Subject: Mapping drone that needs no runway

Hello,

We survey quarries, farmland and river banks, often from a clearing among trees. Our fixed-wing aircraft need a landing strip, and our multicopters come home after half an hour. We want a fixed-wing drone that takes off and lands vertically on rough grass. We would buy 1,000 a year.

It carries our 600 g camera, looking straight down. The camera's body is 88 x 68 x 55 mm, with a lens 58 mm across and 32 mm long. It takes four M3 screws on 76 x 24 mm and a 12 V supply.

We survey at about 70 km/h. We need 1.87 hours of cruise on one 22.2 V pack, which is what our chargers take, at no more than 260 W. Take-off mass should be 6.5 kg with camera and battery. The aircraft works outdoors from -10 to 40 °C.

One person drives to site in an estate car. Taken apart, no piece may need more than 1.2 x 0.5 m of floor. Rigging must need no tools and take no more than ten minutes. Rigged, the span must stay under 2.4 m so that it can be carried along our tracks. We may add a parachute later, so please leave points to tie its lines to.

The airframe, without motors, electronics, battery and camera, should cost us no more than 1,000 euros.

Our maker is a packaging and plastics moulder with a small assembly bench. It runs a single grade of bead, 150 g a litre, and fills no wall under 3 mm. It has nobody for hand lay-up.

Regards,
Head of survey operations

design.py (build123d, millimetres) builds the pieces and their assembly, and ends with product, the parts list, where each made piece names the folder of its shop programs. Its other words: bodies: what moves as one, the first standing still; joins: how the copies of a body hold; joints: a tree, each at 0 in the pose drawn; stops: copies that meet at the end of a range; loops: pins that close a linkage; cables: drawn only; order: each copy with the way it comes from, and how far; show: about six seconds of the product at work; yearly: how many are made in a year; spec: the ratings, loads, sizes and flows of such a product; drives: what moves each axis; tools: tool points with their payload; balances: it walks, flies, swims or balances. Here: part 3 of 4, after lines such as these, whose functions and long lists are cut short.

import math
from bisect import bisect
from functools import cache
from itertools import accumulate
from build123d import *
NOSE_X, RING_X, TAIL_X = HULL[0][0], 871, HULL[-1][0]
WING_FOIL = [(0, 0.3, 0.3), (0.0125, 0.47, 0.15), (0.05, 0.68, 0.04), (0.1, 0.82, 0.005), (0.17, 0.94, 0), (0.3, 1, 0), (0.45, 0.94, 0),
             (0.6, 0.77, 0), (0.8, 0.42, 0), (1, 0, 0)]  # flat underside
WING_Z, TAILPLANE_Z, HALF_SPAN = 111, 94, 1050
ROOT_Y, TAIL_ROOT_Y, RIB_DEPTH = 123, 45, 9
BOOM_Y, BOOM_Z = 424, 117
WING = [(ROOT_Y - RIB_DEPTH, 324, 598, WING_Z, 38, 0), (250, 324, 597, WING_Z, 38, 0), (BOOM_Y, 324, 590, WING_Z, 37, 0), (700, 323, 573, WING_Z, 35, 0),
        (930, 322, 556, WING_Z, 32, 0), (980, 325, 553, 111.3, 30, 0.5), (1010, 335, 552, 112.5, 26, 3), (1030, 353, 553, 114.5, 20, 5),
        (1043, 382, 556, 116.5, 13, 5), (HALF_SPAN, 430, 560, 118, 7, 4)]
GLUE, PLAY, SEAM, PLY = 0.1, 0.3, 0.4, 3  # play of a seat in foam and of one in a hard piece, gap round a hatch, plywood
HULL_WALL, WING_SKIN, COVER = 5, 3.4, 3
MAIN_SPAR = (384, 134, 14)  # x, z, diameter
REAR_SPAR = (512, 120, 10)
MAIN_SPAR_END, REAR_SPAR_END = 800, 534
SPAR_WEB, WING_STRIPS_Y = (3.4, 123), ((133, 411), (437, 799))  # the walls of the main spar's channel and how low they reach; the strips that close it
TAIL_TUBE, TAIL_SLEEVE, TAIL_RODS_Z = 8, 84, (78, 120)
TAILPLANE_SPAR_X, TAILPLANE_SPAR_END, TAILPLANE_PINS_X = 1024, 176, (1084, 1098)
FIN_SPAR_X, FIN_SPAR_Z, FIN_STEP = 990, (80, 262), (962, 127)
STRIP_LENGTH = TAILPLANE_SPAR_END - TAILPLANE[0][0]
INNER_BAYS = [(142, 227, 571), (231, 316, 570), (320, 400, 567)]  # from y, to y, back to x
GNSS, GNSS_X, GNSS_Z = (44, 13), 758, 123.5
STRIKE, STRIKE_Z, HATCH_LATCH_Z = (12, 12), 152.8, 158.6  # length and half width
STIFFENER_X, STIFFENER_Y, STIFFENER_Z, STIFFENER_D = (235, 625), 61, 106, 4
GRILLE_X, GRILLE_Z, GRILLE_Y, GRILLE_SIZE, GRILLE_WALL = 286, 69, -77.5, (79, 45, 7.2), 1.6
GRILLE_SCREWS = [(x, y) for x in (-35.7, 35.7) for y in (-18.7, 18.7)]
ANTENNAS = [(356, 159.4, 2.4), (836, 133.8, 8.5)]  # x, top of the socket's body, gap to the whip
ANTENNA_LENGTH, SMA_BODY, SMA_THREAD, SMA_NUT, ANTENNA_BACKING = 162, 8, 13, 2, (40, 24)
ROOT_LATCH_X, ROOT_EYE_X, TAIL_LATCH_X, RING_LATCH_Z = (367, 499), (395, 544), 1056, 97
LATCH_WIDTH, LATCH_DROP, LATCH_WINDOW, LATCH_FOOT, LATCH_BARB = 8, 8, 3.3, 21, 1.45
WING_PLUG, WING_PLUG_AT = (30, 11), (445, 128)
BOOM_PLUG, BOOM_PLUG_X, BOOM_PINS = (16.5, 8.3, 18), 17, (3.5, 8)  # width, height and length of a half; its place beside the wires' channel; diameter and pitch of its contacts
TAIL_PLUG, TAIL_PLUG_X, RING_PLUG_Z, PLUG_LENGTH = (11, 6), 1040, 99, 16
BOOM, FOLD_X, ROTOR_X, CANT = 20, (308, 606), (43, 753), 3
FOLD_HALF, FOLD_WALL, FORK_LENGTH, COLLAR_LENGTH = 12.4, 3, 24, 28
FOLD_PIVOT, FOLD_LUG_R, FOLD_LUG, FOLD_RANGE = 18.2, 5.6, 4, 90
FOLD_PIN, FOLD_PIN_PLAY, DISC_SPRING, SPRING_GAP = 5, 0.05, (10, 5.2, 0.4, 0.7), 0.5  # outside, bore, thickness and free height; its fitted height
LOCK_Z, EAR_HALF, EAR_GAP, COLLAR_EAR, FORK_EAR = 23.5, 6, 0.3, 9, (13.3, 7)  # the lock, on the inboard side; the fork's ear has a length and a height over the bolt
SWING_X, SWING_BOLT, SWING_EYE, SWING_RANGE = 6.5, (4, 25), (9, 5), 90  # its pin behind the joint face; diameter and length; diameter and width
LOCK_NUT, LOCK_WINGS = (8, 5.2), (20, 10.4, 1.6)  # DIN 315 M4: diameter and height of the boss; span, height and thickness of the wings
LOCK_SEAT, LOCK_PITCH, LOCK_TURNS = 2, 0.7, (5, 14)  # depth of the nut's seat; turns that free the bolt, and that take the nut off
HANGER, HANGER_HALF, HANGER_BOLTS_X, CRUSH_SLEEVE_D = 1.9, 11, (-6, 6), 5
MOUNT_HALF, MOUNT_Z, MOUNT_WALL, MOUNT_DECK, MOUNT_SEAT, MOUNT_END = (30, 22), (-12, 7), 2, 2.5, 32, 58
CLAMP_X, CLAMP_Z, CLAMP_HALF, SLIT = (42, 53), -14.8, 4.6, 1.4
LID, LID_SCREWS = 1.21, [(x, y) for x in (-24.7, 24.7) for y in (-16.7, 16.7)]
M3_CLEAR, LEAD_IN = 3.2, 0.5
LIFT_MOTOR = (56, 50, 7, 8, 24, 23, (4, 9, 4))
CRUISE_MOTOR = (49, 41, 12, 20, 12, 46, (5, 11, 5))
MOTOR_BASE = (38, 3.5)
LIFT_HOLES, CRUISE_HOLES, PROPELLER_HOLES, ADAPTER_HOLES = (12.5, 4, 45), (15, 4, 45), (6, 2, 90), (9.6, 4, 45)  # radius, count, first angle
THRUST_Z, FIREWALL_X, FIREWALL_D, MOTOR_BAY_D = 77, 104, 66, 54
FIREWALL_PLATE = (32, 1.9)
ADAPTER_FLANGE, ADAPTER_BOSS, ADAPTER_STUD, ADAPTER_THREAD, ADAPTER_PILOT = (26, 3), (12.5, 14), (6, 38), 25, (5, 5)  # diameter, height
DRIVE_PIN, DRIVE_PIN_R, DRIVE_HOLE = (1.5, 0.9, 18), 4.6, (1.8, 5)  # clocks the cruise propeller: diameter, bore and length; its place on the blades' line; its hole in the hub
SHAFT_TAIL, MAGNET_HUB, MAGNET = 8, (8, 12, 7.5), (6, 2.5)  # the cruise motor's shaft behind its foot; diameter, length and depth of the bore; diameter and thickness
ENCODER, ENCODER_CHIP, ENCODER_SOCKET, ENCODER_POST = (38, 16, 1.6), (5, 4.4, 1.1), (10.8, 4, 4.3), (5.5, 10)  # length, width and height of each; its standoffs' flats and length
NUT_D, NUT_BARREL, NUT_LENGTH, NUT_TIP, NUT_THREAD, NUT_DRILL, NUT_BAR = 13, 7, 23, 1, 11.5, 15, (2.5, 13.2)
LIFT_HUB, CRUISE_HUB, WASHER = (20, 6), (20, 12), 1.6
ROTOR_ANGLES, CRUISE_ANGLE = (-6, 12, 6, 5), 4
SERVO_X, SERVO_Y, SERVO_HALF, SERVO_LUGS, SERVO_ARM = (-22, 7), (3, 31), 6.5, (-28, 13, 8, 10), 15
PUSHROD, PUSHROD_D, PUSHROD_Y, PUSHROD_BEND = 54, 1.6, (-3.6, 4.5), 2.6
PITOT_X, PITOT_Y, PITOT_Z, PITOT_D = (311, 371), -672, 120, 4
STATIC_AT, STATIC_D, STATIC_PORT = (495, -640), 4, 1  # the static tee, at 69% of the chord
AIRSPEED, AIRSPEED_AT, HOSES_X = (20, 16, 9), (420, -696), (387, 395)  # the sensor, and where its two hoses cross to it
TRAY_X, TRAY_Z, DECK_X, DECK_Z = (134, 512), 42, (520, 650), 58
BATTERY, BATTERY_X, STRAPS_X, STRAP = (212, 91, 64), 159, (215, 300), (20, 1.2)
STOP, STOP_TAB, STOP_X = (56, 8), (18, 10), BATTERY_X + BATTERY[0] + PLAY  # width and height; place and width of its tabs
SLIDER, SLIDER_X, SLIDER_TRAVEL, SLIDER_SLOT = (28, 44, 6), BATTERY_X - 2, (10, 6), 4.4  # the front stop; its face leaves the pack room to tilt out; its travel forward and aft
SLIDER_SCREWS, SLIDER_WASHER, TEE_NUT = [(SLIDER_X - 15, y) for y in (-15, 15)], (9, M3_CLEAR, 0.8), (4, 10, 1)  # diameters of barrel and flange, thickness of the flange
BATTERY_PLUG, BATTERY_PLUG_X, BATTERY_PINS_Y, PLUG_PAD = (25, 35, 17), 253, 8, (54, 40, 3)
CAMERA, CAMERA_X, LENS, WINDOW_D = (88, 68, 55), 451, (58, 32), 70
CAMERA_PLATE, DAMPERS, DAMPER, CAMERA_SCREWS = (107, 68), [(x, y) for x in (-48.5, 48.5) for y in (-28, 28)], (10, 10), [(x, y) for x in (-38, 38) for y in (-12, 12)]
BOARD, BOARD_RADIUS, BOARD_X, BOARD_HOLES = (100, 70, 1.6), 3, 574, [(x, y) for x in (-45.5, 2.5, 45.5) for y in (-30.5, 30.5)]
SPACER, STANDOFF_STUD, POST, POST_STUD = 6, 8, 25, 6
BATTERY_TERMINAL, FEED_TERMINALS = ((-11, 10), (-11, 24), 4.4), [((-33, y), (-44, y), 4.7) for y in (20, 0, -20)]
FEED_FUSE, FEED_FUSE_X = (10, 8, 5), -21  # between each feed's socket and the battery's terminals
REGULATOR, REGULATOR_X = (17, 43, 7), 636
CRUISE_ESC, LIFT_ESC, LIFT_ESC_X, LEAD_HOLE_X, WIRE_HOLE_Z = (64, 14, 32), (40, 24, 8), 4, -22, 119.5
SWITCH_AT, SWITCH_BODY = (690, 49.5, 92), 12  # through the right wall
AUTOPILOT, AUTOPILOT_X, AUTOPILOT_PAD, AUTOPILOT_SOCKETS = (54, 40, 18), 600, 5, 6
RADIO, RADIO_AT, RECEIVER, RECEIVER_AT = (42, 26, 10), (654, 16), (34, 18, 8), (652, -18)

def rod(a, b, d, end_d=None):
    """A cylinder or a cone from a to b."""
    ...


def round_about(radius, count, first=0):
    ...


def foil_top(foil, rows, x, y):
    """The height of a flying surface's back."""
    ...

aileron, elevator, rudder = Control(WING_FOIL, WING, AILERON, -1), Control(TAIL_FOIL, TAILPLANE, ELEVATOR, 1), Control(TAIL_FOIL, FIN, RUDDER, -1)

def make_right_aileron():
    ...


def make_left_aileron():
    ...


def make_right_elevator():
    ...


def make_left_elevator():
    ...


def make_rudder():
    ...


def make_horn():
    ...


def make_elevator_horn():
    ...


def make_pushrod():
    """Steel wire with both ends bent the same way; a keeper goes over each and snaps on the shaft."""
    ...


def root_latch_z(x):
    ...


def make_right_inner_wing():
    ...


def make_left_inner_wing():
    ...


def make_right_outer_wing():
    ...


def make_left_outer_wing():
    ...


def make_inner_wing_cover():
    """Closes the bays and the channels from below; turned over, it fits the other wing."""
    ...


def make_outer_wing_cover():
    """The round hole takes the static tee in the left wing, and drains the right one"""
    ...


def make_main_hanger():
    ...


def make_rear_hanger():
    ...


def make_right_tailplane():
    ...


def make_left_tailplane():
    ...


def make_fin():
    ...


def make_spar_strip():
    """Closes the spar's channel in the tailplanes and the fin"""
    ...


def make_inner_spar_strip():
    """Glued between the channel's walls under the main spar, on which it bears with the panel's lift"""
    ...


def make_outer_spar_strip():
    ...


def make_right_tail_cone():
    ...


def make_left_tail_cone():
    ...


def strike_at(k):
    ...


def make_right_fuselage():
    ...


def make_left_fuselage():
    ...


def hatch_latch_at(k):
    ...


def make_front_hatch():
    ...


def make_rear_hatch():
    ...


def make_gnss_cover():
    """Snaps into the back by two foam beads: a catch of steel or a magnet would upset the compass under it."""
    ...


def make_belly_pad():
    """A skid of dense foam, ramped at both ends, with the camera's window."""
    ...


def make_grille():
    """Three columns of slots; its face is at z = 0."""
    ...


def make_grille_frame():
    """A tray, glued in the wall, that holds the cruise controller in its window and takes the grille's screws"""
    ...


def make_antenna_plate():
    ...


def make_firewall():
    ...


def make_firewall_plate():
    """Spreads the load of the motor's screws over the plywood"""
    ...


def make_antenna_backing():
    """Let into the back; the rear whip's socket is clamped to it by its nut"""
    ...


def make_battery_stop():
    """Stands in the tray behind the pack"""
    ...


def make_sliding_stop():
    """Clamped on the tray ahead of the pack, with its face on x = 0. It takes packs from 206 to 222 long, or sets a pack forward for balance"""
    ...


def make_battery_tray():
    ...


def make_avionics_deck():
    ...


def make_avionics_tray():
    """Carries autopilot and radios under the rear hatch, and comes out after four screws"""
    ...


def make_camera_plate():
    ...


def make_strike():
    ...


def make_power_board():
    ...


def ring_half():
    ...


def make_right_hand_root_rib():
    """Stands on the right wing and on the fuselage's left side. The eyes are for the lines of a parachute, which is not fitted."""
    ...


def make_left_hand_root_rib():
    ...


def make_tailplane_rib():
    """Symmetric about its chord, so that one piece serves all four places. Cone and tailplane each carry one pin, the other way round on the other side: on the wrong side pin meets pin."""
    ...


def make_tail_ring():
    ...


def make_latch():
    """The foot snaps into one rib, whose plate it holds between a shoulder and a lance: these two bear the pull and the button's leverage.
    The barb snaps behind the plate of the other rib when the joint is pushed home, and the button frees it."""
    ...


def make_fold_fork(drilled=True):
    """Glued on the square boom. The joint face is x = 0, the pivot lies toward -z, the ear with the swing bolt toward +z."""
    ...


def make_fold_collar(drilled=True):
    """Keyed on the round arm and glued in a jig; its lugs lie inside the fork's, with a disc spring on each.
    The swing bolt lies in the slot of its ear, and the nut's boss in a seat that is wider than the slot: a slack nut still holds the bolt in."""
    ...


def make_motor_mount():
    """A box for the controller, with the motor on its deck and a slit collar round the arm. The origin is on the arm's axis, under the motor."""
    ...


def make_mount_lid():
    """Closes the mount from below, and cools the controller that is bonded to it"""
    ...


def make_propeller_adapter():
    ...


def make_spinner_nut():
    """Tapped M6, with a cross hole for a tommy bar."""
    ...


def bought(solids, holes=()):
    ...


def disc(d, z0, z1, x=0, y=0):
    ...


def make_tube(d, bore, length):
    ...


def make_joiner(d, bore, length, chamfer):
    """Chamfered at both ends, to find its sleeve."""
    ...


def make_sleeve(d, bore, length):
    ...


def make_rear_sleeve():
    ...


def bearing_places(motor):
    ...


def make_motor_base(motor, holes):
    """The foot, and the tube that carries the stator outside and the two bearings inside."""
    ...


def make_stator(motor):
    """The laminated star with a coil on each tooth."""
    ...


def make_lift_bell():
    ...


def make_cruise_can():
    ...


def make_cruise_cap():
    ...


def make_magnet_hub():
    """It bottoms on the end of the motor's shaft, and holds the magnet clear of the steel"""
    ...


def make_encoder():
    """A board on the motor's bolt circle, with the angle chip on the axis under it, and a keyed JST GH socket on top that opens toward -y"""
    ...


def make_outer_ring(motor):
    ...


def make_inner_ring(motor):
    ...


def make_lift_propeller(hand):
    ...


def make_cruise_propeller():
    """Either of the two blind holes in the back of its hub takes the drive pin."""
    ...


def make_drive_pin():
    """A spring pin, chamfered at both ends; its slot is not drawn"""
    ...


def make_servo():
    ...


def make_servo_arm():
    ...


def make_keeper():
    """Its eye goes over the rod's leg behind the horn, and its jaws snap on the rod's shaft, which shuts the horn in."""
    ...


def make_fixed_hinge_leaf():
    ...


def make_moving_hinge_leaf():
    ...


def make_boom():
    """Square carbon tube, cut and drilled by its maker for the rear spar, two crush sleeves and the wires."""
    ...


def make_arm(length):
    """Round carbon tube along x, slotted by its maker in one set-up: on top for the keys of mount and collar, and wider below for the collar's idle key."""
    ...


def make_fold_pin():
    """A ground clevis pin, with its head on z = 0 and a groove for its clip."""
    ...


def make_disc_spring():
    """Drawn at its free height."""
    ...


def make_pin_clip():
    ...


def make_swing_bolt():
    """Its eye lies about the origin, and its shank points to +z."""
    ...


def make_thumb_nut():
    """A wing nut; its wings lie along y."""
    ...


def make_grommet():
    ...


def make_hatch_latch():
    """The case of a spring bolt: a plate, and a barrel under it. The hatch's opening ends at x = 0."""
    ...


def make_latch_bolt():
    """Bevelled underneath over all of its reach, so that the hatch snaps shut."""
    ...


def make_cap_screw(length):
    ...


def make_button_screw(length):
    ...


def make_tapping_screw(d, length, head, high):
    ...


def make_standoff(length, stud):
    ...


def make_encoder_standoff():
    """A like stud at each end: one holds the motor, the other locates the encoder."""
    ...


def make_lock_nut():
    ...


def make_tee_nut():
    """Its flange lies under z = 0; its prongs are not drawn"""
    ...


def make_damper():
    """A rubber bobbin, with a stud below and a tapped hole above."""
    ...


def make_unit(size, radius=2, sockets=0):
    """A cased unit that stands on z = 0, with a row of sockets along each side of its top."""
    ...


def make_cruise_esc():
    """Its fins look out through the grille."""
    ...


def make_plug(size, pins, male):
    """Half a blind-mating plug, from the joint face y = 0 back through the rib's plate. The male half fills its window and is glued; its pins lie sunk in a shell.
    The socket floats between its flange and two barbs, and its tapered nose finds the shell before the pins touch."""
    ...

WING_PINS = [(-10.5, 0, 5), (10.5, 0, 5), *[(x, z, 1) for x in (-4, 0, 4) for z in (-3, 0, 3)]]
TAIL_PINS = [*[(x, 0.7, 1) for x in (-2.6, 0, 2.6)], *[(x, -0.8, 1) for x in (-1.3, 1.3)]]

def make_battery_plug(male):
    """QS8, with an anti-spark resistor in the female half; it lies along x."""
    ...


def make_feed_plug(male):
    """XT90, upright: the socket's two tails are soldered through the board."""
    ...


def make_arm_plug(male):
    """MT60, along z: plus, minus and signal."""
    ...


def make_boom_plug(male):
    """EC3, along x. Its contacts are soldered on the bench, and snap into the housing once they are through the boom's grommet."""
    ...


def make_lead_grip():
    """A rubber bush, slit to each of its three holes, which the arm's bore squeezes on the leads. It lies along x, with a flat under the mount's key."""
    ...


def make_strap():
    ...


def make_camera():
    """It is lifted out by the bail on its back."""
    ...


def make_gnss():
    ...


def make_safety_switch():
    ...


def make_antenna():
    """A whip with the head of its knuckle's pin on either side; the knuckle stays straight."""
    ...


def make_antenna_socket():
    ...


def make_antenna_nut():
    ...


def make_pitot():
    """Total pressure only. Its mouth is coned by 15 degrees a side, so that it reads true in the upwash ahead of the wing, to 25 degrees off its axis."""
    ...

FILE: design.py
def static_height():
    return round(foil_top(WING_FOIL, WING, STATIC_AT[0], -STATIC_AT[1]) - WING_Z, 1)


def make_static_tee():
    """Stands through the wing, with a like port flush in each skin, and gives the mean of their pressures: lift and aileron raise one as much as they lower the other.
    The sensor so reads 1.08 times the true speed from cruise to stall, and one factor calibrates it. Rain runs out below"""
    high, z = static_height(), PITOT_Z - WING_Z
    return bought([disc(STATIC_D, 0, high), rod((0, 0, z), (-STATIC_D / 2 - 5, 0, z), 2)], [disc(STATIC_PORT, -1, high + 1), disc(STATIC_D - 1.6, 1, high - 1), rod((0, 0, z), (-STATIC_D - 5, 0, z), 1.2)])


def make_airspeed_sensor():
    front = -AIRSPEED[0] / 2
    return bought([make_unit(AIRSPEED, 1), *[rod((front - 5, y, 6), (front + 1, y, 6), 2) for y in (-3, 3)]])


# ---------------------------------------------------------------- where things stand
SIDES = (-1, 1)  # left, right
CORNERS = [(0, -1), (0, 1), (1, -1), (1, 1)]  # front or rear, and side
CORNER_NAMES = ["front left", "front right", "rear left", "rear right"]
ROTOR_HANDS = (-1, 1, 1, -1)  # 1: anticlockwise from above
CONTROL_NAMES = ["left aileron", "right aileron", "left elevator", "right elevator", "rudder"]
FIN_AT = Location(Plane.XZ)


def facing(origin, z_dir, x_dir=None):
    return Location(Plane(origin, x_dir=x_dir, z_dir=z_dir))


def along_y(x, z, y0, y1):
    """For a tube that runs from y0 toward y1."""
    return facing((x, y0, z), (0, y1 - y0, 0), (1, 0, 0))


def on_side(control, side):
    """A control's frame and hand on the left or the right."""
    o, x, z = (Vector(v.X, side * v.Y, v.Z) for v in (control.plane.origin, control.plane.x_dir, control.plane.z_dir))
    return facing(o, z, x), side * control.hand, control, [side * y for y in control.hinges]


CONTROLS = [*(on_side(c, s) for c in (aileron, elevator) for s in SIDES), (FIN_AT * rudder.plane.location, rudder.hand, rudder, rudder.hinges)]
HINGES = [(k, at * Pos(0, y, 0) * control.tilt) for k, (at, _, control, places) in enumerate(CONTROLS) for y in places]
FOLDS = [facing((FOLD_X[rear], side * BOOM_Y, BOOM_Z), (0, -side, 0), (2 * rear - 1, 0, 0)) for rear, side in CORNERS]
MOUNTS = [Pos(ROTOR_X[rear], side * BOOM_Y, BOOM_Z) * Rot(-side * CANT, 0, 0) * Rot(0, 0, 180 * rear) for rear, side in CORNERS]
MOTORS = [at * Pos(0, 0, MOUNT_Z[1]) for at in MOUNTS]
ROTORS = [at * Rot(0, 0, angle - 90) for at, angle in zip(MOTORS, ROTOR_ANGLES)]
PROPELLERS = [at * Pos(0, 0, LIFT_MOTOR[5]) for at in ROTORS]
ARM_LENGTHS = [abs(ROTOR_X[k] - FOLD_X[k]) - FOLD_WALL - MOUNT_SEAT for k in (0, 1)]
CRUISE = facing((FIREWALL_X, 0, THRUST_Z), (-1, 0, 0), (0, 1, 0))
CRUISE_ROTOR = CRUISE * Rot(0, 0, -CRUISE_ANGLE)
ADAPTER = CRUISE_ROTOR * Pos(0, 0, CRUISE_MOTOR[5])
TRAY_TOP, DECK_TOP = TRAY_Z + PLY, DECK_Z + PLY
CAMERA_Z = TRAY_TOP + DAMPER[1] + PLY
BOARD_AT = Pos(BOARD_X, 0, DECK_TOP + SPACER)
BATTERY_PLUG_AT = Pos(BATTERY_PLUG_X, 0, TRAY_TOP + BATTERY[2] + PLUG_PAD[2] + BATTERY_PLUG[2] / 2)  # on a loose lead; it lies on a pad on the pack, free on both sides
BOARD_TOP = BOARD_AT.position.Z + BOARD[2]
AVIONICS_TOP = BOARD_TOP + POST + PLY
FEED_PLUGS = [Pos(BOARD_X + (plus[0] + minus[0]) / 2, plus[1], BOARD_TOP) for plus, minus, _ in FEED_TERMINALS]
FEED_FUSES = [Pos(BOARD_X + FEED_FUSE_X, plus[1], BOARD_TOP) for plus, _, _ in FEED_TERMINALS]
ARM_PLUGS = [facing(at.position, (2 * rear - 1, 0, 0), (0, 0, 1 - 2 * rear)) for at, (rear, _) in zip(FOLDS, CORNERS)]
BOOM_PLUGS = [facing((WING_PLUG_AT[0] + (2 * rear - 1) * BOOM_PLUG_X, side * (INNER_BAYS[1][1] + INNER_BAYS[2][0]) / 2, WING_Z + COVER + BOOM_PLUG[1] / 2), (0, 0, 1), (0, side, 0)) for rear, side in CORNERS]
GRILLE_AT = Pos(GRILLE_X, GRILLE_Y, GRILLE_Z) * Rot(-90, 0, 0)
UPSIDE_DOWN = Rot(180, 0, 0)


def flipped(hand):
    return Rot(90 - 90 * hand, 0, 0)


def joint_halves(x, y, z, side):
    """For the two halves of a plug across a side joint: the inner one, then the outer one."""
    return Pos(x, side * y, z) * Rot(0, 0, 90 + 90 * side), Pos(x, side * y, z) * Rot(0, 0, 90 - 90 * side)


def tail_rib_at(side, way):
    return Pos(0, side * TAIL_ROOT_Y, TAILPLANE_Z) * flipped(way) * Pos(0, 0, -TAILPLANE_Z)


def hanger_places(x):
    return [Pos(x, side * BOOM_Y + y, BOOM_Z) * Rot(90, 0, 0) for side in SIDES for y in (-BOOM / 2, BOOM / 2 + HANGER)]


def lift_screws(places, holes, z):
    return [at * Pos(x, y, z) for at in places for x, y in holes]


LATCHES = [*[Pos(x, side * ROOT_Y, root_latch_z(x)) * Rot(0, 0, 90 + 90 * side) for side in SIDES for x in ROOT_LATCH_X],
           *[Pos(TAIL_LATCH_X, side * TAIL_ROOT_Y, TAILPLANE_Z + LATCH_DROP + LATCH_WINDOW / 2) * Rot(0, 0, 90 + 90 * side) for side in SIDES],
           *[facing((RING_X, side * ring_half(), RING_LATCH_Z), (0, side, 0), (0, 0, -side)) for side in SIDES]]
STRIPS = [*[Pos(TAILPLANE_SPAR_X, side * (TAILPLANE_SPAR_END - STRIP_LENGTH / 2), TAILPLANE_Z - TAIL_TUBE / 2 - COVER) for side in SIDES],
          FIN_AT * Pos(FIN_SPAR_X, FIN_SPAR_Z[1] - STRIP_LENGTH / 2, -TAIL_TUBE / 2 - COVER)]
HANGER_BOLTS = [facing((MAIN_SPAR[0] + x, side * (BOOM_Y + BOOM / 2 + HANGER), BOOM_Z), (0, side, 0), (1, 0, 0)) for side in SIDES for x in HANGER_BOLTS_X]
FOLD_PINS = [facing((at * Pos(0, 0, -FOLD_PIVOT)).position + Vector(0, 0, FOLD_HALF), (0, 0, 1)) for at in FOLDS]
FOLD_SPRINGS = [at * Pos(0, 0, -FOLD_HALF) * flipped(s) * Pos(0, 0, FOLD_HALF - FOLD_LUG - (SPRING_GAP + DISC_SPRING[3]) / 2) for at in FOLD_PINS for s in (1, -1)]
SWINGS = [at * Pos(-SWING_X, 0, LOCK_Z) * Rot(0, 90, 0) for at in FOLDS]
LOCKS = [at * Pos(0, 0, SWING_X + COLLAR_EAR) for at in SWINGS]
TAILPLANE_PINS = [along_y(TAILPLANE_PINS_X[(side < 0) == outer], TAILPLANE_Z, side * (TAIL_ROOT_Y + (RIB_DEPTH - 16 if outer else -RIB_DEPTH)), side * HALF_SPAN) for outer in (True, False) for side in SIDES]
WING_STRIPS = [[Pos(MAIN_SPAR[0], side * sum(span) / 2, MAIN_SPAR[1] - MAIN_SPAR[2] / 2 - COVER) for side in SIDES] for span in WING_STRIPS_Y]
CLAMP_BOLTS = [at * Pos(x, -CLAMP_HALF, CLAMP_Z) * Rot(90, 0, 0) for at in MOUNTS for x in CLAMP_X]
BOARD_SEATS = [BOARD_AT * Pos(x, y, BOARD[2]) for x, y in BOARD_HOLES]
DAMPER_SEATS = [Pos(CAMERA_X + x, y, CAMERA_Z) for x, y in DAMPERS]
BEHIND_FIREWALL = CRUISE * Pos(0, 0, -PLY - FIREWALL_PLATE[1])
FIREWALL_SEATS = [BEHIND_FIREWALL * Pos(x, y, 0) * UPSIDE_DOWN for x, y in round_about(*CRUISE_HOLES)]  # a standoff and a screw in turn
ENCODER_AT = BEHIND_FIREWALL * Rot(0, 0, CRUISE_HOLES[2]) * UPSIDE_DOWN * Pos(0, 0, ENCODER_POST[1])
ENCODER_NUTS = [at * Pos(0, 0, ENCODER_POST[1] + ENCODER[2]) for at in FIREWALL_SEATS[::2]]
MAGNET_HUB_AT = CRUISE_ROTOR * UPSIDE_DOWN * Pos(0, 0, SHAFT_TAIL - MAGNET_HUB[2])


def nuts_on(bolts, grip):
    return [at * Pos(0, 0, -grip) * UPSIDE_DOWN for at in bolts]


def copies(piece, places):
    return [at * piece for at in places]


if __name__ == "__main__":
    assembly = Compound(children=[
        make_right_fuselage(),  # Right fuselage half-1
        make_left_fuselage(),  # Left fuselage half-1
        make_front_hatch(),  # Front hatch-1
        make_rear_hatch(),  # Rear hatch-1
        make_gnss_cover(),  # GNSS cover-1
        *copies(make_hatch_latch(), [hatch_latch_at(k) for k in (0, 1)]),  # Hatch latch
        *copies(make_latch_bolt(), [hatch_latch_at(k) for k in (0, 1)]),  # Hatch latch bolt
        *copies(make_strike(), [Pos(strike_at(k) + STRIKE[0] / 2, 0, STRIKE_Z) for k in (0, 1)]),  # Latch strike
        make_belly_pad(),  # Belly pad-1
        GRILLE_AT * make_grille(),  # Grille-1
        GRILLE_AT * make_grille_frame(),  # Grille frame-1
        make_antenna_plate(),  # Antenna plate-1
        CRUISE * Pos(0, 0, -PLY) * make_firewall(),  # Firewall-1
        BEHIND_FIREWALL * make_firewall_plate(),  # Firewall plate-1
        Pos(ANTENNAS[1][0], 0, ANTENNAS[1][1]) * make_antenna_backing(),  # Antenna backing-1
        Pos(0, 0, TRAY_Z) * make_battery_tray(),  # Battery tray-1
        facing((STOP_X, 0, TRAY_TOP), (1, 0, 0), (0, 1, 0)) * make_battery_stop(),  # Battery stop-1
        Pos(SLIDER_X, 0, TRAY_TOP) * make_sliding_stop(),  # Sliding battery stop-1
        *copies(make_tee_nut(), [Pos(x, y, TRAY_Z) for x, y in SLIDER_SCREWS]),  # Tee nut
        *copies(make_tube(*SLIDER_WASHER), [Pos(x, y, TRAY_TOP + SLIDER[2]) for x, y in SLIDER_SCREWS]),  # Stop washer
        *copies(make_button_screw(10), [Pos(x, y, TRAY_TOP + SLIDER[2] + SLIDER_WASHER[2]) for x, y in SLIDER_SCREWS]),  # Stop screw
        Pos(0, 0, DECK_Z) * make_avionics_deck(),  # Avionics deck-1
        Pos(0, 0, AVIONICS_TOP - PLY) * make_avionics_tray(),  # Avionics tray-1
        Pos(CAMERA_X, 0, CAMERA_Z - PLY) * make_camera_plate(),  # Camera plate-1
        *copies(make_tube(STIFFENER_D, 0, STIFFENER_X[1] - STIFFENER_X[0]), [facing((STIFFENER_X[0], s * STIFFENER_Y, STIFFENER_Z), (1, 0, 0)) for s in SIDES]),  # Stiffener
        along_y(*MAIN_SPAR[:2], 0.5 - ROOT_Y, 0) * make_sleeve(14, 12, 2 * ROOT_Y - 1),  # Main sleeve-1
        along_y(*REAR_SPAR[:2], 0.5 - ROOT_Y, 0) * make_rear_sleeve(),  # Rear sleeve-1
        *copies(make_right_hand_root_rib(), [Pos(0, s * ROOT_Y, 0) for s in SIDES]),  # Right-hand root rib
        *copies(make_left_hand_root_rib(), [Pos(0, s * ROOT_Y, 0) for s in SIDES]),  # Left-hand root rib
        *copies(make_latch(), LATCHES),  # Latch
        make_left_inner_wing(),  # Left inner wing-1
        make_right_inner_wing(),  # Right inner wing-1
        make_left_outer_wing(),  # Left outer wing-1
        make_right_outer_wing(),  # Right outer wing-1
        *copies(make_inner_wing_cover(), [Pos(0, 0, WING_Z + COVER) * UPSIDE_DOWN, Pos(0, 0, WING_Z)]),  # Inner wing cover
        *copies(make_outer_wing_cover(), [Pos(0, 0, WING_Z + COVER) * UPSIDE_DOWN, Pos(0, 0, WING_Z)]),  # Outer wing cover
        *copies(make_inner_spar_strip(), WING_STRIPS[0]),  # Inner spar strip
        *copies(make_outer_spar_strip(), WING_STRIPS[1]),  # Outer spar strip
        *copies(make_tube(14, 12, MAIN_SPAR_END - ROOT_Y - 1), [along_y(*MAIN_SPAR[:2], s * (ROOT_Y + 1), s * HALF_SPAN) for s in SIDES]),  # Main spar
        *copies(make_tube(10, 8, REAR_SPAR_END - ROOT_Y - 1), [along_y(*REAR_SPAR[:2], s * (ROOT_Y + 1), s * HALF_SPAN) for s in SIDES]),  # Rear spar
        *copies(make_joiner(11.9, 9, 240, 1), [along_y(*MAIN_SPAR[:2], s * 3, s * HALF_SPAN) for s in SIDES]),  # Main joiner
        *copies(make_joiner(7.9, 0, 150, 1.5), [along_y(*REAR_SPAR[:2], s * 48, s * HALF_SPAN) for s in SIDES]),  # Rear joiner
        *copies(make_boom(), [Pos(0, s * BOOM_Y, BOOM_Z) for s in SIDES]),  # Boom
        *copies(make_tube(CRUSH_SLEEVE_D, M3_CLEAR, BOOM), [at * Pos(0, 0, -HANGER - BOOM) for at in HANGER_BOLTS]),  # Crush sleeve
        *copies(make_grommet(), [along_y(WING_PLUG_AT[0], WIRE_HOLE_Z, s * BOOM_Y + wall * BOOM / 2, s * BOOM_Y + wall * BOOM) for s in SIDES for wall in SIDES]),  # Grommet
        *copies(make_main_hanger(), hanger_places(MAIN_SPAR[0])),  # Main boom hanger
        *copies(make_rear_hanger(), hanger_places(REAR_SPAR[0])),  # Rear boom hanger
        *copies(make_fold_fork(), FOLDS),  # Fold fork
        *copies(make_fold_collar(), FOLDS),  # Fold collar
        *copies(make_fold_pin(), FOLD_PINS),  # Fold pin
        *copies(make_pin_clip(), [at * Pos(0, 0, -2 * FOLD_HALF - 0.85) for at in FOLD_PINS]),  # Pin clip
        *copies(make_disc_spring(), FOLD_SPRINGS),  # Disc spring
        *copies(make_swing_bolt(), SWINGS),  # Swing bolt
        *copies(make_tube(SWING_BOLT[0], 2.4, 2 * EAR_HALF), [at * Pos(0, -EAR_HALF, 0) * Rot(-90, 0, 0) for at in SWINGS]),  # Spring pin
        *copies(make_thumb_nut(), LOCKS),  # Thumb nut
        *copies(make_arm_plug(False), ARM_PLUGS),  # Arm socket
        *copies(make_arm_plug(True), ARM_PLUGS),  # Arm plug
        *copies(make_lead_grip(), [at * Pos(MOUNT_SEAT, 0, 0) for at in MOUNTS]),  # Lead grip
        *copies(make_boom_plug(False), BOOM_PLUGS),  # Boom lead socket
        *copies(make_boom_plug(True), BOOM_PLUGS),  # Boom lead plug
        *copies(make_arm(ARM_LENGTHS[0]), [at * Pos(MOUNT_SEAT, 0, 0) for at in MOUNTS[:2]]),  # Front arm
        *copies(make_arm(ARM_LENGTHS[1]), [at * Pos(MOUNT_SEAT, 0, 0) for at in MOUNTS[2:]]),  # Rear arm
        *copies(make_motor_mount(), MOUNTS),  # Motor mount
        *copies(make_mount_lid(), [at * Pos(0, 0, MOUNT_Z[0] - LID) for at in MOUNTS]),  # Mount lid
        *copies(make_unit(LIFT_ESC), [at * Pos(LIFT_ESC_X, 0, MOUNT_Z[0]) for at in MOUNTS]),  # Lift speed controller
        *copies(make_motor_base(LIFT_MOTOR, LIFT_HOLES), MOTORS),  # Lift motor base
        *copies(make_stator(LIFT_MOTOR), MOTORS),  # Lift motor stator
        *copies(make_lift_bell(), ROTORS),  # Lift motor rotor
        *copies(make_outer_ring(LIFT_MOTOR), [at * Pos(0, 0, z) for at in MOTORS for z in bearing_places(LIFT_MOTOR)]),  # Lift bearing outer ring
        *copies(make_inner_ring(LIFT_MOTOR), [at * Pos(0, 0, z) for at in MOTORS for z in bearing_places(LIFT_MOTOR)]),  # Lift bearing inner ring
        *copies(make_lift_propeller(-1), [PROPELLERS[0], PROPELLERS[3]]),  # Clockwise lift propeller
        *copies(make_lift_propeller(1), PROPELLERS[1:3]),  # Anticlockwise lift propeller
        CRUISE * make_motor_base(CRUISE_MOTOR, CRUISE_HOLES),  # Cruise motor base-1
        CRUISE * make_stator(CRUISE_MOTOR),  # Cruise motor stator-1
        CRUISE_ROTOR * make_cruise_can(),  # Cruise motor rotor-1
        CRUISE_ROTOR * make_cruise_cap(),  # Cruise motor cap-1
        *copies(make_outer_ring(CRUISE_MOTOR), [CRUISE * Pos(0, 0, z) for z in bearing_places(CRUISE_MOTOR)]),  # Cruise bearing outer ring
        *copies(make_inner_ring(CRUISE_MOTOR), [CRUISE * Pos(0, 0, z) for z in bearing_places(CRUISE_MOTOR)]),  # Cruise bearing inner ring
        MAGNET_HUB_AT * make_magnet_hub(),  # Magnet hub-1
        MAGNET_HUB_AT * Pos(0, 0, MAGNET_HUB[1] - MAGNET[1]) * make_tube(MAGNET[0], 0, MAGNET[1]),  # Encoder magnet-1
        *copies(make_encoder_standoff(), FIREWALL_SEATS[::2]),  # Encoder standoff with thread lock
        ENCODER_AT * make_encoder(),  # Cruise encoder-1
        ADAPTER * make_propeller_adapter(),  # Propeller adapter-1
        ADAPTER * Pos(DRIVE_PIN_R, 0, 0) * make_drive_pin(),  # Drive pin-1
        ADAPTER * Pos(0, 0, ADAPTER_BOSS[1]) * make_cruise_propeller(),  # Cruise propeller-1
        ADAPTER * Pos(0, 0, ADAPTER_BOSS[1] + CRUISE_HUB[1]) * make_tube(12, 6.4, WASHER),  # Propeller washer-1
        ADAPTER * Pos(0, 0, ADAPTER_BOSS[1] + CRUISE_HUB[1] + WASHER) * make_spinner_nut(),  # Spinner nut-1
        Pos(GRILLE_X, GRILLE_Y + 5, GRILLE_Z) * make_cruise_esc(),  # Cruise speed controller-1
        *copies(make_tail_ring(), [Pos(RING_X, 0, 0) * Rot(0, 0, angle) for angle in (90, -90)]),  # Tail ring
        *copies(make_sleeve(TAIL_TUBE, 6, TAIL_SLEEVE), [*[facing((RING_X + s * 0.5, 0, z), (s, 0, 0)) for s in SIDES for z in TAIL_RODS_Z], along_y(TAILPLANE_SPAR_X, TAILPLANE_Z, -TAIL_SLEEVE / 2, 0)]),  # Tail sleeve
        *copies(make_joiner(5.9, 4, 160, 0.7), [facing((RING_X - 80, 0, z), (1, 0, 0)) for z in TAIL_RODS_Z]),  # Tail rod
        make_right_tail_cone(),  # Right tail cone half-1
        make_left_tail_cone(),  # Left tail cone half-1
        FIN_AT * make_fin(),  # Fin-1
        facing((FIN_SPAR_X, 0, FIN_SPAR_Z[0]), (0, 0, 1)) * make_tube(TAIL_TUBE, 6, FIN_SPAR_Z[1] - FIN_SPAR_Z[0]),  # Fin spar-1
        *copies(make_tailplane_rib(), [tail_rib_at(s, way) for s in SIDES for way in (-s, s)]),  # Tailplane rib
        make_left_tailplane(),  # Left tailplane-1
        make_right_tailplane(),  # Right tailplane-1
        *copies(make_tube(TAIL_TUBE, 6, TAILPLANE_SPAR_END - TAIL_ROOT_Y - 1), [along_y(TAILPLANE_SPAR_X, TAILPLANE_Z, s * (TAIL_ROOT_Y + 1), s * HALF_SPAN) for s in SIDES]),  # Tailplane spar
        *copies(make_joiner(5.9, 4, 90, 0.7), [along_y(TAILPLANE_SPAR_X, TAILPLANE_Z, s, s * HALF_SPAN) for s in SIDES]),  # Tailplane joiner
        *copies(make_tube(3, 0, 16), TAILPLANE_PINS),  # Tailplane pin
        *copies(make_spar_strip(), STRIPS),  # Spar strip
        make_left_aileron(),  # Left aileron-1
        make_right_aileron(),  # Right aileron-1
        make_left_elevator(),  # Left elevator-1
        make_right_elevator(),  # Right elevator-1
        FIN_AT * make_rudder(),  # Rudder-1
        *copies(make_fixed_hinge_leaf(), [at for _, at in HINGES]),  # Fixed hinge leaf
        *copies(make_moving_hinge_leaf(), [at for _, at in HINGES]),  # Moving hinge leaf
        *copies(make_horn(), [at * c.tilt for at, _, c, _ in CONTROLS if c is not elevator]),  # Horn
        *copies(make_elevator_horn(), [at * c.tilt for at, _, c, _ in CONTROLS if c is elevator]),  # Elevator horn
        *copies(make_servo(), [at * Pos(c.servo) * flipped(hand) for at, hand, c, _ in CONTROLS]),  # Servo
        *copies(make_servo_arm(), [at * Pos(c.servo) * Rot(0, 0, 90 - 90 * hand) for at, hand, c, _ in CONTROLS]),  # Servo arm
        *copies(make_pushrod(), [at * Pos(c.hole) * Pos(-PUSHROD, 0, 0) * flipped(hand) for at, hand, c, _ in CONTROLS]),  # Pushrod
        *copies(make_keeper(), [at * Pos(c.hole) * Pos(x, 0, 0) * flipped(hand) * Rot(0, turn, 0) for at, hand, c, _ in CONTROLS for x, turn in ((-PUSHROD, 0), (0, 180))]),  # Pushrod keeper
        *copies(make_plug(WING_PLUG, WING_PINS, False), [joint_halves(WING_PLUG_AT[0], ROOT_Y, WING_PLUG_AT[1], s)[0] for s in SIDES]),  # Wing socket
        *copies(make_plug(WING_PLUG, WING_PINS, True), [joint_halves(WING_PLUG_AT[0], ROOT_Y, WING_PLUG_AT[1], s)[1] for s in SIDES]),  # Wing plug
        *copies(make_plug(TAIL_PLUG, TAIL_PINS, False), [*[joint_halves(TAIL_PLUG_X, TAIL_ROOT_Y, TAILPLANE_Z, s)[0] for s in SIDES], Pos(RING_X, 0, RING_PLUG_Z) * Rot(0, 0, 90)]),  # Tail socket
        *copies(make_plug(TAIL_PLUG, TAIL_PINS, True), [*[joint_halves(TAIL_PLUG_X, TAIL_ROOT_Y, TAILPLANE_Z, s)[1] for s in SIDES], Pos(RING_X, 0, RING_PLUG_Z) * Rot(0, 0, -90)]),  # Tail plug
        Pos(BATTERY_X + BATTERY[0] / 2, 0, TRAY_TOP) * make_unit(BATTERY, 5),  # Battery-1
        *copies(make_strap(), [Pos(x, 0, TRAY_TOP) for x in STRAPS_X]),  # Battery strap
        Pos(BATTERY_PLUG_X, 0, TRAY_TOP + BATTERY[2]) * make_unit(PLUG_PAD),  # Plug pad-1
        BATTERY_PLUG_AT * make_battery_plug(True),  # Battery plug-1
        BATTERY_PLUG_AT * make_battery_plug(False),  # Battery socket-1
        Pos(CAMERA_X, 0, CAMERA_Z) * make_camera(),  # Camera-1
        *copies(make_damper(), [Pos(CAMERA_X + x, y, TRAY_TOP) for x, y in DAMPERS]),  # Camera damper
        BOARD_AT * make_power_board(),  # Power board-1
        *copies(make_feed_plug(False), FEED_PLUGS),  # Feed socket
        *copies(make_feed_plug(True), FEED_PLUGS),  # Feed plug
        *copies(make_unit(FEED_FUSE, 1), FEED_FUSES),  # Feed fuse
        Pos(REGULATOR_X, 0, DECK_TOP) * make_unit(REGULATOR),  # Servo regulator-1
        *copies(make_standoff(SPACER, STANDOFF_STUD), [Pos(BOARD_X + x, y, DECK_TOP) for x, y in BOARD_HOLES]),  # Board standoff
        *copies(make_standoff(POST, POST_STUD), BOARD_SEATS[2:]),  # Tray standoff
        Pos(AUTOPILOT_X, 0, AVIONICS_TOP) * make_unit((*AUTOPILOT[:2], AUTOPILOT_PAD)),  # Damping pad-1
        Pos(AUTOPILOT_X, 0, AVIONICS_TOP + AUTOPILOT_PAD) * make_unit(AUTOPILOT, 3, AUTOPILOT_SOCKETS),  # Autopilot-1
        Pos(*RADIO_AT, AVIONICS_TOP) * make_unit(RADIO),  # Telemetry radio-1
        Pos(*RECEIVER_AT, AVIONICS_TOP) * make_unit(RECEIVER),  # Control receiver-1
        Pos(GNSS_X, 0, GNSS_Z) * make_gnss(),  # GNSS receiver-1
        facing(SWITCH_AT, (0, 1, 0), (1, 0, 0)) * make_safety_switch(),  # Safety switch-1

        *copies(make_antenna_socket(), [Pos(x, 0, z) for x, z, _ in ANTENNAS]),  # Antenna socket
        Pos(ANTENNAS[1][0], 0, ANTENNAS[1][1] + PLY) * make_antenna_nut(),  # Antenna nut-1
        *copies(make_antenna(), [Pos(x, 0, z + gap) for x, z, gap in ANTENNAS]),  # Antenna
        facing((PITOT_X[0], PITOT_Y, PITOT_Z), (1, 0, 0), (0, 0, -1)) * make_pitot(),  # Pitot tube-1
        Pos(*STATIC_AT, WING_Z) * make_static_tee(),  # Static tee-1
        Pos(*AIRSPEED_AT, WING_Z + COVER) * make_airspeed_sensor(),  # Airspeed sensor-1
        *copies(make_cap_screw(30), HANGER_BOLTS),  # Long bolt
        *copies(make_cap_screw(14), CLAMP_BOLTS),  # Clamp bolt
        *copies(make_button_screw(6), [*BOARD_SEATS[:2], *[at * Pos(0, 0, POST + PLY) for at in BOARD_SEATS[2:]], *DAMPER_SEATS]),  # Board screw with thread lock
        *copies(make_lock_nut(), [*nuts_on(HANGER_BOLTS, BOOM + 2 * HANGER), *nuts_on(DAMPER_SEATS, DAMPER[1] + 2 * PLY), *nuts_on(CLAMP_BOLTS, 2 * CLAMP_HALF), *nuts_on(BOARD_SEATS, BOARD[2] + SPACER + PLY), *ENCODER_NUTS]),  # Lock nut
        *copies(make_button_screw(6), [at * UPSIDE_DOWN for at in lift_screws(MOTORS, round_about(*LIFT_HOLES), -MOUNT_DECK)]),  # Motor screw with thread lock
        *copies(make_button_screw(10), lift_screws(PROPELLERS, round_about(*PROPELLER_HOLES), LIFT_HUB[1])),  # Propeller screw with thread lock
        *copies(make_cap_screw(8), [*lift_screws([ADAPTER], round_about(*ADAPTER_HOLES), ADAPTER_FLANGE[1]), *[Pos(CAMERA_X + x, y, CAMERA_Z - PLY) * UPSIDE_DOWN for x, y in CAMERA_SCREWS]]),  # Cap screw with thread lock
        *copies(make_button_screw(8), FIREWALL_SEATS[1::2]),  # Firewall screw with thread lock
        *copies(make_tapping_screw(2.9, 9.5, 5.5, 2.4), [at * UPSIDE_DOWN for at in lift_screws(MOUNTS, LID_SCREWS, MOUNT_Z[0] - LID)]),  # Lid screw
        *copies(make_tapping_screw(2.2, 6.5, 4.2, 1.8), [GRILLE_AT * Pos(x, y, 0) * UPSIDE_DOWN for x, y in GRILLE_SCREWS]),  # Grille screw
    ])


# ---------------------------------------------------------------- the product
WHITE, BLACK, BLUE = "white plastic", "#1c1c1e plastic", "#1493c8 anodised aluminium"
LIFT_UNIT = "brushless outrunner motor 5008, 400 rpm/V, 22.2 V 700 W, sensorless"
CRUISE_UNIT = "brushless outrunner motor 4120, 430 rpm/V, 22.2 V 1250 W, with rear shaft end 5 x 8"
MAGNET_UNIT = "diametric encoder magnet N35SH 6 x 2.5, in an aluminium hub for a 5 mm shaft"
SERVO_UNIT = "metal gear servo 17 g, 5 V, 0.34 N m, with potentiometer"
LATCH_UNIT = "spring bolt latch for hatches 27 x 14, bolt 3"
HINGE_UNIT = "nylon pin hinge 28 x 4"


def made(material, finish, *names, **more):
    return {n: {"folder": n.lower().replace(" ", "_").replace("-", "_"), "material": material, "finish": finish, **more} for n in names}


def unit(name, finish, material, grams, **more):
    return {"bought": name, "finish": finish, "material": material, "grams": grams, **more}


def carbon(d, bore, length, work=""):
    name = f"carbon fibre tube {d:g} x {bore:g}" if bore else f"carbon fibre rod {d:g}"
    return unit(f"{name}, {length:g} long{work}", BLACK, "carbon fibre", round(1.55e-3 * math.pi / 4 * (d * d - bore * bore) * length, 1))


def tapped(places, top, bottom):
    return [{"male": False, "d": 3, "pitch": 0.5, "from": [x, y, top], "to": [x, y, bottom]} for x, y in places]


def male_and_female(length, deep, stud):
    return [*tapped([(0, 0)], length, length - deep), {"male": True, "d": 3, "pitch": 0.5, "from": [0, 0, 0], "to": [0, 0, -stud]}]


def sma(male, z0, z1):
    return [{"male": male, "d": 6.35, "pitch": 25.4 / 36, "from": [0, 0, z0], "to": [0, 0, z1]}]


# The airframe is bead foam, pocketed between its ribs
pieces = {
    **made("foam", WHITE, "Right fuselage half", "Left fuselage half", "Front hatch", "Rear hatch", "GNSS cover", "Left inner wing", "Right inner wing", "Left outer wing", "Right outer wing",
           "Inner wing cover", "Outer wing cover", "Right tail cone half", "Left tail cone half", "Fin", "Left tailplane", "Right tailplane", "Spar strip", "Inner spar strip", "Outer spar strip",
           "Left aileron", "Right aileron", "Left elevator", "Right elevator", "Rudder"),
    **made("foam", BLACK, "Belly pad"),
    **made("plywood", "birch", "Latch strike", "Firewall", "Battery tray", "Battery stop", "Sliding battery stop", "Avionics deck", "Avionics tray", "Camera plate", "Antenna backing"),
    **made("PA6-GF30", BLACK, "Right-hand root rib", "Left-hand root rib", "Tail ring", "Tailplane rib", "Fold fork", "Fold collar", "Motor mount"),
    **made("PA6", BLACK, "Latch", "Horn", "Elevator horn"),
    **made("ASA", BLACK, "Grille", "Grille frame", "Antenna plate"),
    **made("aluminium 5052-H32", "aluminium", "Main boom hanger", "Rear boom hanger", "Firewall plate"),
    **made("aluminium 5052-H32", "black anodised aluminium", "Mount lid"),
    **made("aluminium 6061-T6", BLUE, "Propeller adapter", threads=[{"male": True, "d": 6, "pitch": 1, "from": [0, 0, ADAPTER_STUD[1]], "to": [0, 0, ADAPTER_THREAD]}]),
    **made("aluminium 6061-T6", BLUE, "Spinner nut", threads=[{"male": False, "d": 6, "pitch": 1, "from": [0, 0, 0], "to": [0, 0, NUT_THREAD]}]),
    **made("stainless steel 304", "stainless steel", "Pushrod"),
    **made("FR4", "green", "Power board"),
    "Stiffener": carbon(STIFFENER_D, 0, STIFFENER_X[1] - STIFFENER_X[0]),
    "Main sleeve": carbon(14, 12, 2 * ROOT_Y - 1, ", countersunk"), "Rear sleeve": unit("oval carbon fibre tube 11 x 10 x 1, 245 long", BLACK, "carbon fibre", 11.5),
    "Main spar": carbon(14, 12, MAIN_SPAR_END - ROOT_Y - 1), "Rear spar": carbon(10, 8, REAR_SPAR_END - ROOT_Y - 1),
    "Main joiner": carbon(11.9, 9, 240, ", chamfered"), "Rear joiner": carbon(7.9, 0, 150, ", chamfered"),
    "Front arm": carbon(BOOM, BOOM - 2, ARM_LENGTHS[0], ", slotted"), "Rear arm": carbon(BOOM, BOOM - 2, ARM_LENGTHS[1], ", slotted"),
    "Tail sleeve": carbon(TAIL_TUBE, 6, TAIL_SLEEVE, ", countersunk"), "Tail rod": carbon(5.9, 4, 160, ", chamfered"), "Fin spar": carbon(TAIL_TUBE, 6, FIN_SPAR_Z[1] - FIN_SPAR_Z[0]),
    "Tailplane spar": carbon(TAIL_TUBE, 6, TAILPLANE_SPAR_END - TAIL_ROOT_Y - 1), "Tailplane joiner": carbon(5.9, 4, 90, ", chamfered"),
    "Boom": unit("square carbon fibre tube 20 x 20 x 1, 292 long, drilled", BLACK, "carbon fibre", 33),
    "Lift motor base": unit(LIFT_UNIT, BLACK, "aluminium", 13, threads=tapped(round_about(*LIFT_HOLES), 0, MOTOR_BASE[1])),
    "Lift motor stator": unit(LIFT_UNIT, "copper", "steel", 68),
    "Lift motor rotor": unit(LIFT_UNIT, BLACK, "steel", 50, threads=tapped(round_about(*PROPELLER_HOLES), LIFT_MOTOR[5], LIFT_MOTOR[5] - 5)),
    "Lift bearing outer ring": unit(LIFT_UNIT, "steel", "steel", 0.8), "Lift bearing inner ring": unit(LIFT_UNIT, "steel", "steel", 0.3),  # 684 ZZ
    "Cruise motor base": unit(CRUISE_UNIT, BLUE, "aluminium", 18, threads=tapped(round_about(*CRUISE_HOLES), 0, MOTOR_BASE[1])),
    "Cruise motor stator": unit(CRUISE_UNIT, "copper", "steel", 150),
    "Cruise motor rotor": unit(CRUISE_UNIT, "steel", "steel", 77),
    "Cruise motor cap": unit(CRUISE_UNIT, BLUE, "aluminium", 33, threads=tapped(round_about(*ADAPTER_HOLES), CRUISE_MOTOR[5], CRUISE_MOTOR[5] - 7)),
    "Cruise bearing outer ring": unit(CRUISE_UNIT, "steel", "steel", 1.4), "Cruise bearing inner ring": unit(CRUISE_UNIT, "steel", "steel", 0.6),  # 685 ZZ
    "Clockwise lift propeller": unit("composite propeller 16 x 6 inch, clockwise", "#4a4c50 plastic", "carbon fibre", 30),
    "Anticlockwise lift propeller": unit("composite propeller 16 x 6 inch, anticlockwise", "#4a4c50 plastic", "carbon fibre", 30),
    "Cruise propeller": unit("glass-filled nylon propeller 15 x 10 inch, hub drilled", "#8e9092 plastic", "PA6-GF30", 38),
    "Drive pin": unit("stainless spring pin ISO 8752 1.5 x 18", "stainless steel", "stainless steel", 0.2),
    "Magnet hub": unit(MAGNET_UNIT, "aluminium", "aluminium", 1), "Encoder magnet": unit(MAGNET_UNIT, "nickel", "neodymium", 0.5),
    "Cruise encoder": unit("absolute magnetic angle encoder module AS5047P, 14 bit, SPI, 5 V 0.1 W, weatherproof", "green plastic", "FR4", 2.5),
    "Encoder standoff with thread lock": unit("stainless hexagon standoff M3 x 10, male at both ends", "stainless steel", "stainless steel", 2.9,
                                              threads=[{"male": True, "d": 3, "pitch": 0.5, "from": [0, 0, z], "to": [0, 0, z + s * STANDOFF_STUD]} for z, s in ((0, -1), (ENCODER_POST[1], 1))]),
    "Lift speed controller": unit("brushless speed controller (ESC) 6S 40 A", BLACK, "plastic", 18),
    "Cruise speed controller": unit("brushless speed controller (ESC) 6S 80 A with heat sink, field-oriented, with SPI encoder input and propeller parking", "black anodised aluminium", "aluminium", 58),
    "Servo": unit(SERVO_UNIT, BLACK, "plastic", 16), "Servo arm": unit(SERVO_UNIT, WHITE, "PA6", 1),
    "Fixed hinge leaf": unit(HINGE_UNIT, "#d8d8d4 plastic", "PA6", 0.15), "Moving hinge leaf": unit(HINGE_UNIT, "#d8d8d4 plastic", "PA6", 0.15),
    "Pushrod keeper": unit("nylon snap keeper for an L bend in 1.6 wire", WHITE, "PA6", 0.15),
    "Fold pin": unit("ground stainless clevis pin 5 x 27 with groove", "stainless steel", "stainless steel", 4.6),
    "Swing bolt": unit("stainless swing bolt M4 x 25, eye 9 x 5", "blackened steel", "stainless steel", 4, threads=[{"male": True, "d": 4, "pitch": LOCK_PITCH, "from": [0, 0, SWING_BOLT[1]], "to": [0, 0, 10]}]),
    "Thumb nut": unit("stainless wing nut M4, 20 across, with nylon locking insert", "blackened steel", "stainless steel", 2,
                      threads=[{"male": False, "d": 4, "pitch": LOCK_PITCH, "from": [0, 0, 0], "to": [0, 0, LOCK_NUT[1]]}]),
    "Spring pin": unit("stainless spring pin ISO 8752 4 x 12", "stainless steel", "stainless steel", 0.7),
    "Pin clip": {"bought": "DIN6799 4"}, "Disc spring": unit("stainless disc spring DIN 2093 B, 10 x 5.2 x 0.4, 190 N at a height of 0.5", "stainless steel", "stainless steel", 0.2, flexible=True),
    "Arm socket": unit("MT60 socket, 3 contacts, 30 A lasting, 60 A peak", BLACK, "PA6", 3), "Arm plug": unit("MT60 plug with clip-on cable grip, 3 pins, 30 A lasting, 60 A peak", BLACK, "PA6", 2.5),
    "Boom lead socket": unit("EC3 socket with snap-in contacts, 40 A lasting, 60 A peak", "blue plastic", "PA6", 2.6), "Boom lead plug": unit("EC3 plug with snap-in contacts, 40 A lasting, 60 A peak", "blue plastic", "PA6", 2.6),
    "Lead grip": unit("slit rubber strain relief bush for an 18 bore, 6 long, three holes", "black rubber", "rubber", 1.6),
    "Feed socket": unit("XT90 board socket, 45 A lasting, 90 A peak", "yellow plastic", "PA6", 6.5), "Feed plug": unit("XT90 plug, 45 A lasting, 90 A peak", "yellow plastic", "PA6", 6.5),
    "Feed fuse": unit("fast board fuse 100 A, 32 V", WHITE, "plastic", 1.5),
    "Servo regulator": unit("switching regulator (BEC) for servos, 6S in, 5 V 8 A", BLACK, "plastic", 14),
    "Wing socket": unit("floating blind-mating socket, 2 power contacts 90 A and 9 signal contacts 5 A", BLACK, "PA6", 9),
    "Wing plug": unit("blind-mating plug, 2 power pins 90 A and 9 signal pins 5 A", BLACK, "PA6", 9),
    "Tail socket": unit("floating blind-mating socket, 5 contacts 5 A", BLACK, "PA6", 1.4), "Tail plug": unit("blind-mating plug, 5 pins 5 A", BLACK, "PA6", 1.4),
    # The pack is 200 of cells, which vary by 5 each way, and 12 of board under one sleeve
    "Battery": unit("lithium polymer battery 6S 22.2 V 22 Ah 488 Wh, with protection board and thermistor", "#2c3038 plastic", "plastic", 2500),
    "Tee nut": unit("pronged tee nut M3 for 3 plywood", "zinc steel", "steel", 0.7, threads=tapped([(0, 0)], PLY - 0.2, -TEE_NUT[2])),
    "Stop washer": unit("wide washer ISO 7093 M3, 9 x 0.8", "zinc steel", "steel", 0.3), "Stop screw": {"bought": "ISO7380 M3x10"},
    "Battery strap": unit("hook-and-loop webbing strap 20 x 400", "black fabric", "fabric", 6),
    "Battery plug": unit("QS8 plug, 120 A lasting, 180 A peak", BLACK, "PA6", 16), "Battery socket": unit("QS8-S anti-spark socket, 120 A lasting, 180 A peak", BLACK, "PA6", 17),
    "Camera": unit("mapping camera with 35 mm lens, 12 V 6 W", BLACK, "aluminium", 600, threads=tapped(CAMERA_SCREWS, 0, 7)),
    "Camera damper": unit("rubber bobbin vibration damper 10 x 10, M3 male and female", "black rubber", "rubber", 2.2, threads=male_and_female(DAMPER[1], 4, STANDOFF_STUD)),
    "Board standoff": unit("hexagon standoff M3 x 6, male and female", "brass", "brass", 1.2, threads=male_and_female(SPACER, 5, STANDOFF_STUD)),
    "Tray standoff": unit("hexagon standoff M3 x 25, male and female", "aluminium", "aluminium", 1.5, threads=male_and_female(POST, 5, POST_STUD)),
    "Crush sleeve": unit("anodised aluminium spacer 5 x 3.2 x 20", "aluminium", "aluminium", 0.6), "Grommet": unit("rubber sleeve grommet for a 13 hole", "black rubber", "rubber", 0.2),
    "Hatch latch": unit(LATCH_UNIT, "light grey plastic", "ABS", 1.8), "Hatch latch bolt": unit(LATCH_UNIT, "steel", "steel", 1.7),
    "Damping pad": unit("self-adhesive damping foam pad 54 x 40 x 5", "dark grey foam", "foam", 2), "Plug pad": unit("self-adhesive foam pad 54 x 40 x 3", "dark grey foam", "foam", 1),
    "Autopilot": unit("autopilot flight controller with IMU, barometer and buzzer, 14 outputs, 5 V 2.5 W", "#303236 plastic", "plastic", 42),
    "Telemetry radio": unit("telemetry radio 915 MHz, 5 V 1 W", BLACK, "plastic", 14), "Control receiver": unit("radio control receiver 2.4 GHz, 5 V 0.5 W", BLACK, "plastic", 7),
    "GNSS receiver": unit("GNSS receiver with compass, 5 V 0.5 W", BLACK, "plastic", 26), "Safety switch": unit("safety push button with LED", "red plastic", "plastic", 3),
    "Antenna socket": unit("SMA bulkhead socket", "brass", "brass", 4, threads=sma(True, SMA_THREAD, 0)), "Antenna": unit("whip antenna with SMA plug", BLACK, "plastic", 14, threads=sma(False, 0, 11)),
    "Antenna nut": unit("SMA bulkhead nut 1/4-36", "brass", "brass", 0.4, threads=sma(False, 0, SMA_NUT)),
    "Pitot tube": unit("pitot tube 4 x 60 with coned mouth", "aluminium", "aluminium", 2), "Static tee": unit("hose tee 4 with two restrictors of 1, trimmed flush", WHITE, "PA6", 0.3),
    "Airspeed sensor": unit("airspeed sensor, differential pressure, I2C, 5 V", "green plastic", "plastic", 4),
    "Tailplane pin": {"bought": "ISO2338 3x16"}, "Propeller washer": {"bought": "ISO7089 M6"},
    "Long bolt": {"bought": "ISO4762 M3x30", "finish": "blackened steel"}, "Clamp bolt": {"bought": "ISO4762 M3x14", "finish": "blackened steel"},
    "Lock nut": {"bought": "ISO10511 M3", "finish": "blackened steel"}, "Board screw with thread lock": {"bought": "ISO7380 M3x6"},
    "Motor screw with thread lock": {"bought": "ISO7380 M3x6"}, "Propeller screw with thread lock": {"bought": "ISO7380 M3x10"}, "Cap screw with thread lock": {"bought": "ISO4762 M3x8"},
    "Firewall screw with thread lock": {"bought": "ISO7380 M3x8"},
    "Lid screw": {"bought": "TAPPING 2.9x9.5"}, "Grille screw": {"bought": "TAPPING 2.2x6.5", "finish": "blackened steel"},
}


def named(piece, *numbers):
    return [f"{piece}-{n}" for n in numbers]


def share(piece, k, each, after=0):
    """The copies of a piece that belong to the k-th of several like units."""
    return named(piece, *range(after + k * each + 1, after + (k + 1) * each + 1))


def point(at, x=0, y=0, z=0):
    return [round(v, 4) for v in (at * Pos(x, y, z)).position]


def way(at, x=0, y=0, z=0):
    return [round(v, 6) for v in (at * Pos(x, y, z)).position - at.position]


def put(names, direction=None, travel=30, **more):
    names = [names] if isinstance(names, str) else list(names)
    return {"put": names, **({"from": list(direction), "travel": travel} if direction else {}), **more}


def glued(piece, *others):
    return [[piece, other, "glue"] for other in others]


UP, DOWN, AFT, AHEAD, LEFT, RIGHT = (0, 0, 1), (0, 0, -1), (1, 0, 0), (-1, 0, 0), (0, -1, 0), (0, 1, 0)
HALVES, CONES = ["Left fuselage half-1", "Right fuselage half-1"], ["Left tail cone half-1", "Right tail cone half-1"]
FIXED_SURFACES = ["Left outer wing-1", "Right outer wing-1", "Left tailplane-1", "Right tailplane-1", "Fin-1"]
HULL_RIBS, WING_RIBS = ["Right-hand root rib-1", "Left-hand root rib-2"], ["Left-hand root rib-1", "Right-hand root rib-2"]
bodies, joins, joints, stops, loops, drives = {"airframe": []}, [], [], [], [], []


def control_steps(k):
    """Hinges, horn, servo and pushrod of one surface."""
    (at, hand, control, _), name, n = CONTROLS[k], CONTROL_NAMES[k], k + 1
    fixed, moving, horn_copy = FIXED_SURFACES[k], f"{name.capitalize()}-1", ["Horn-1", "Horn-2", "Elevator horn-1", "Elevator horn-2", "Horn-3"][k]
    hinges = [i + 1 for i, (owner, _) in enumerate(HINGES) if owner == k]
    keepers, axis, skin, throw = share("Pushrod keeper", k, 2), way(at, y=1), way(at * control.tilt, z=1), 25 if control is rudder else 20
    bodies.update({name: [moving, horn_copy, *named("Moving hinge leaf", *hinges)], f"{name} servo arm": [f"Servo arm-{n}"], f"{name} pushrod": [f"Pushrod-{n}", *keepers]})
    joins.extend([*glued(fixed, f"Servo-{n}", *named("Fixed hinge leaf", *hinges)), *glued(moving, horn_copy, *named("Moving hinge leaf", *hinges)), *[[f"Pushrod-{n}", c, "snap"] for c in keepers]])
    joints.extend([{"name": name, "type": "hinge", "on": "airframe", "moves": name, "at": point(at), "axis": axis, "range": [-throw, throw]},
                   {"name": f"{name} servo", "type": "hinge", "on": "airframe", "moves": f"{name} servo arm", "at": point(at, *control.servo), "axis": axis},
                   {"name": f"{name} pushrod", "type": "hinge", "on": f"{name} servo arm", "moves": f"{name} pushrod", "at": point(at * Pos(control.hole), -PUSHROD), "axis": axis}])
    loops.append({"between": [f"{name} pushrod", name], "at": point(at, *control.hole), "axis": axis})
    lever = -control.hole.Z / SERVO_ARM  # horn over servo arm, as at neutral
    drives.append({"joint": name, "by": [f"Servo-{n}", f"Servo arm-{n}"], "rated": round(0.12 * lever, 2), "peak": round(0.34 * lever, 2), "speed": round(400 / lever), "brake": False})
    return [put([f"Servo-{n}", f"Servo arm-{n}"], way(at, z=-1)), put(moving, way(at, x=1), 70),
            *[put([f"Fixed hinge leaf-{i}", f"Moving hinge leaf-{i}"], skin, 10) for i in hinges], put(horn_copy, skin),
            put(f"Pushrod-{n}", way(at, y=-hand), 12), put(keepers, way(at, y=hand), 9)]
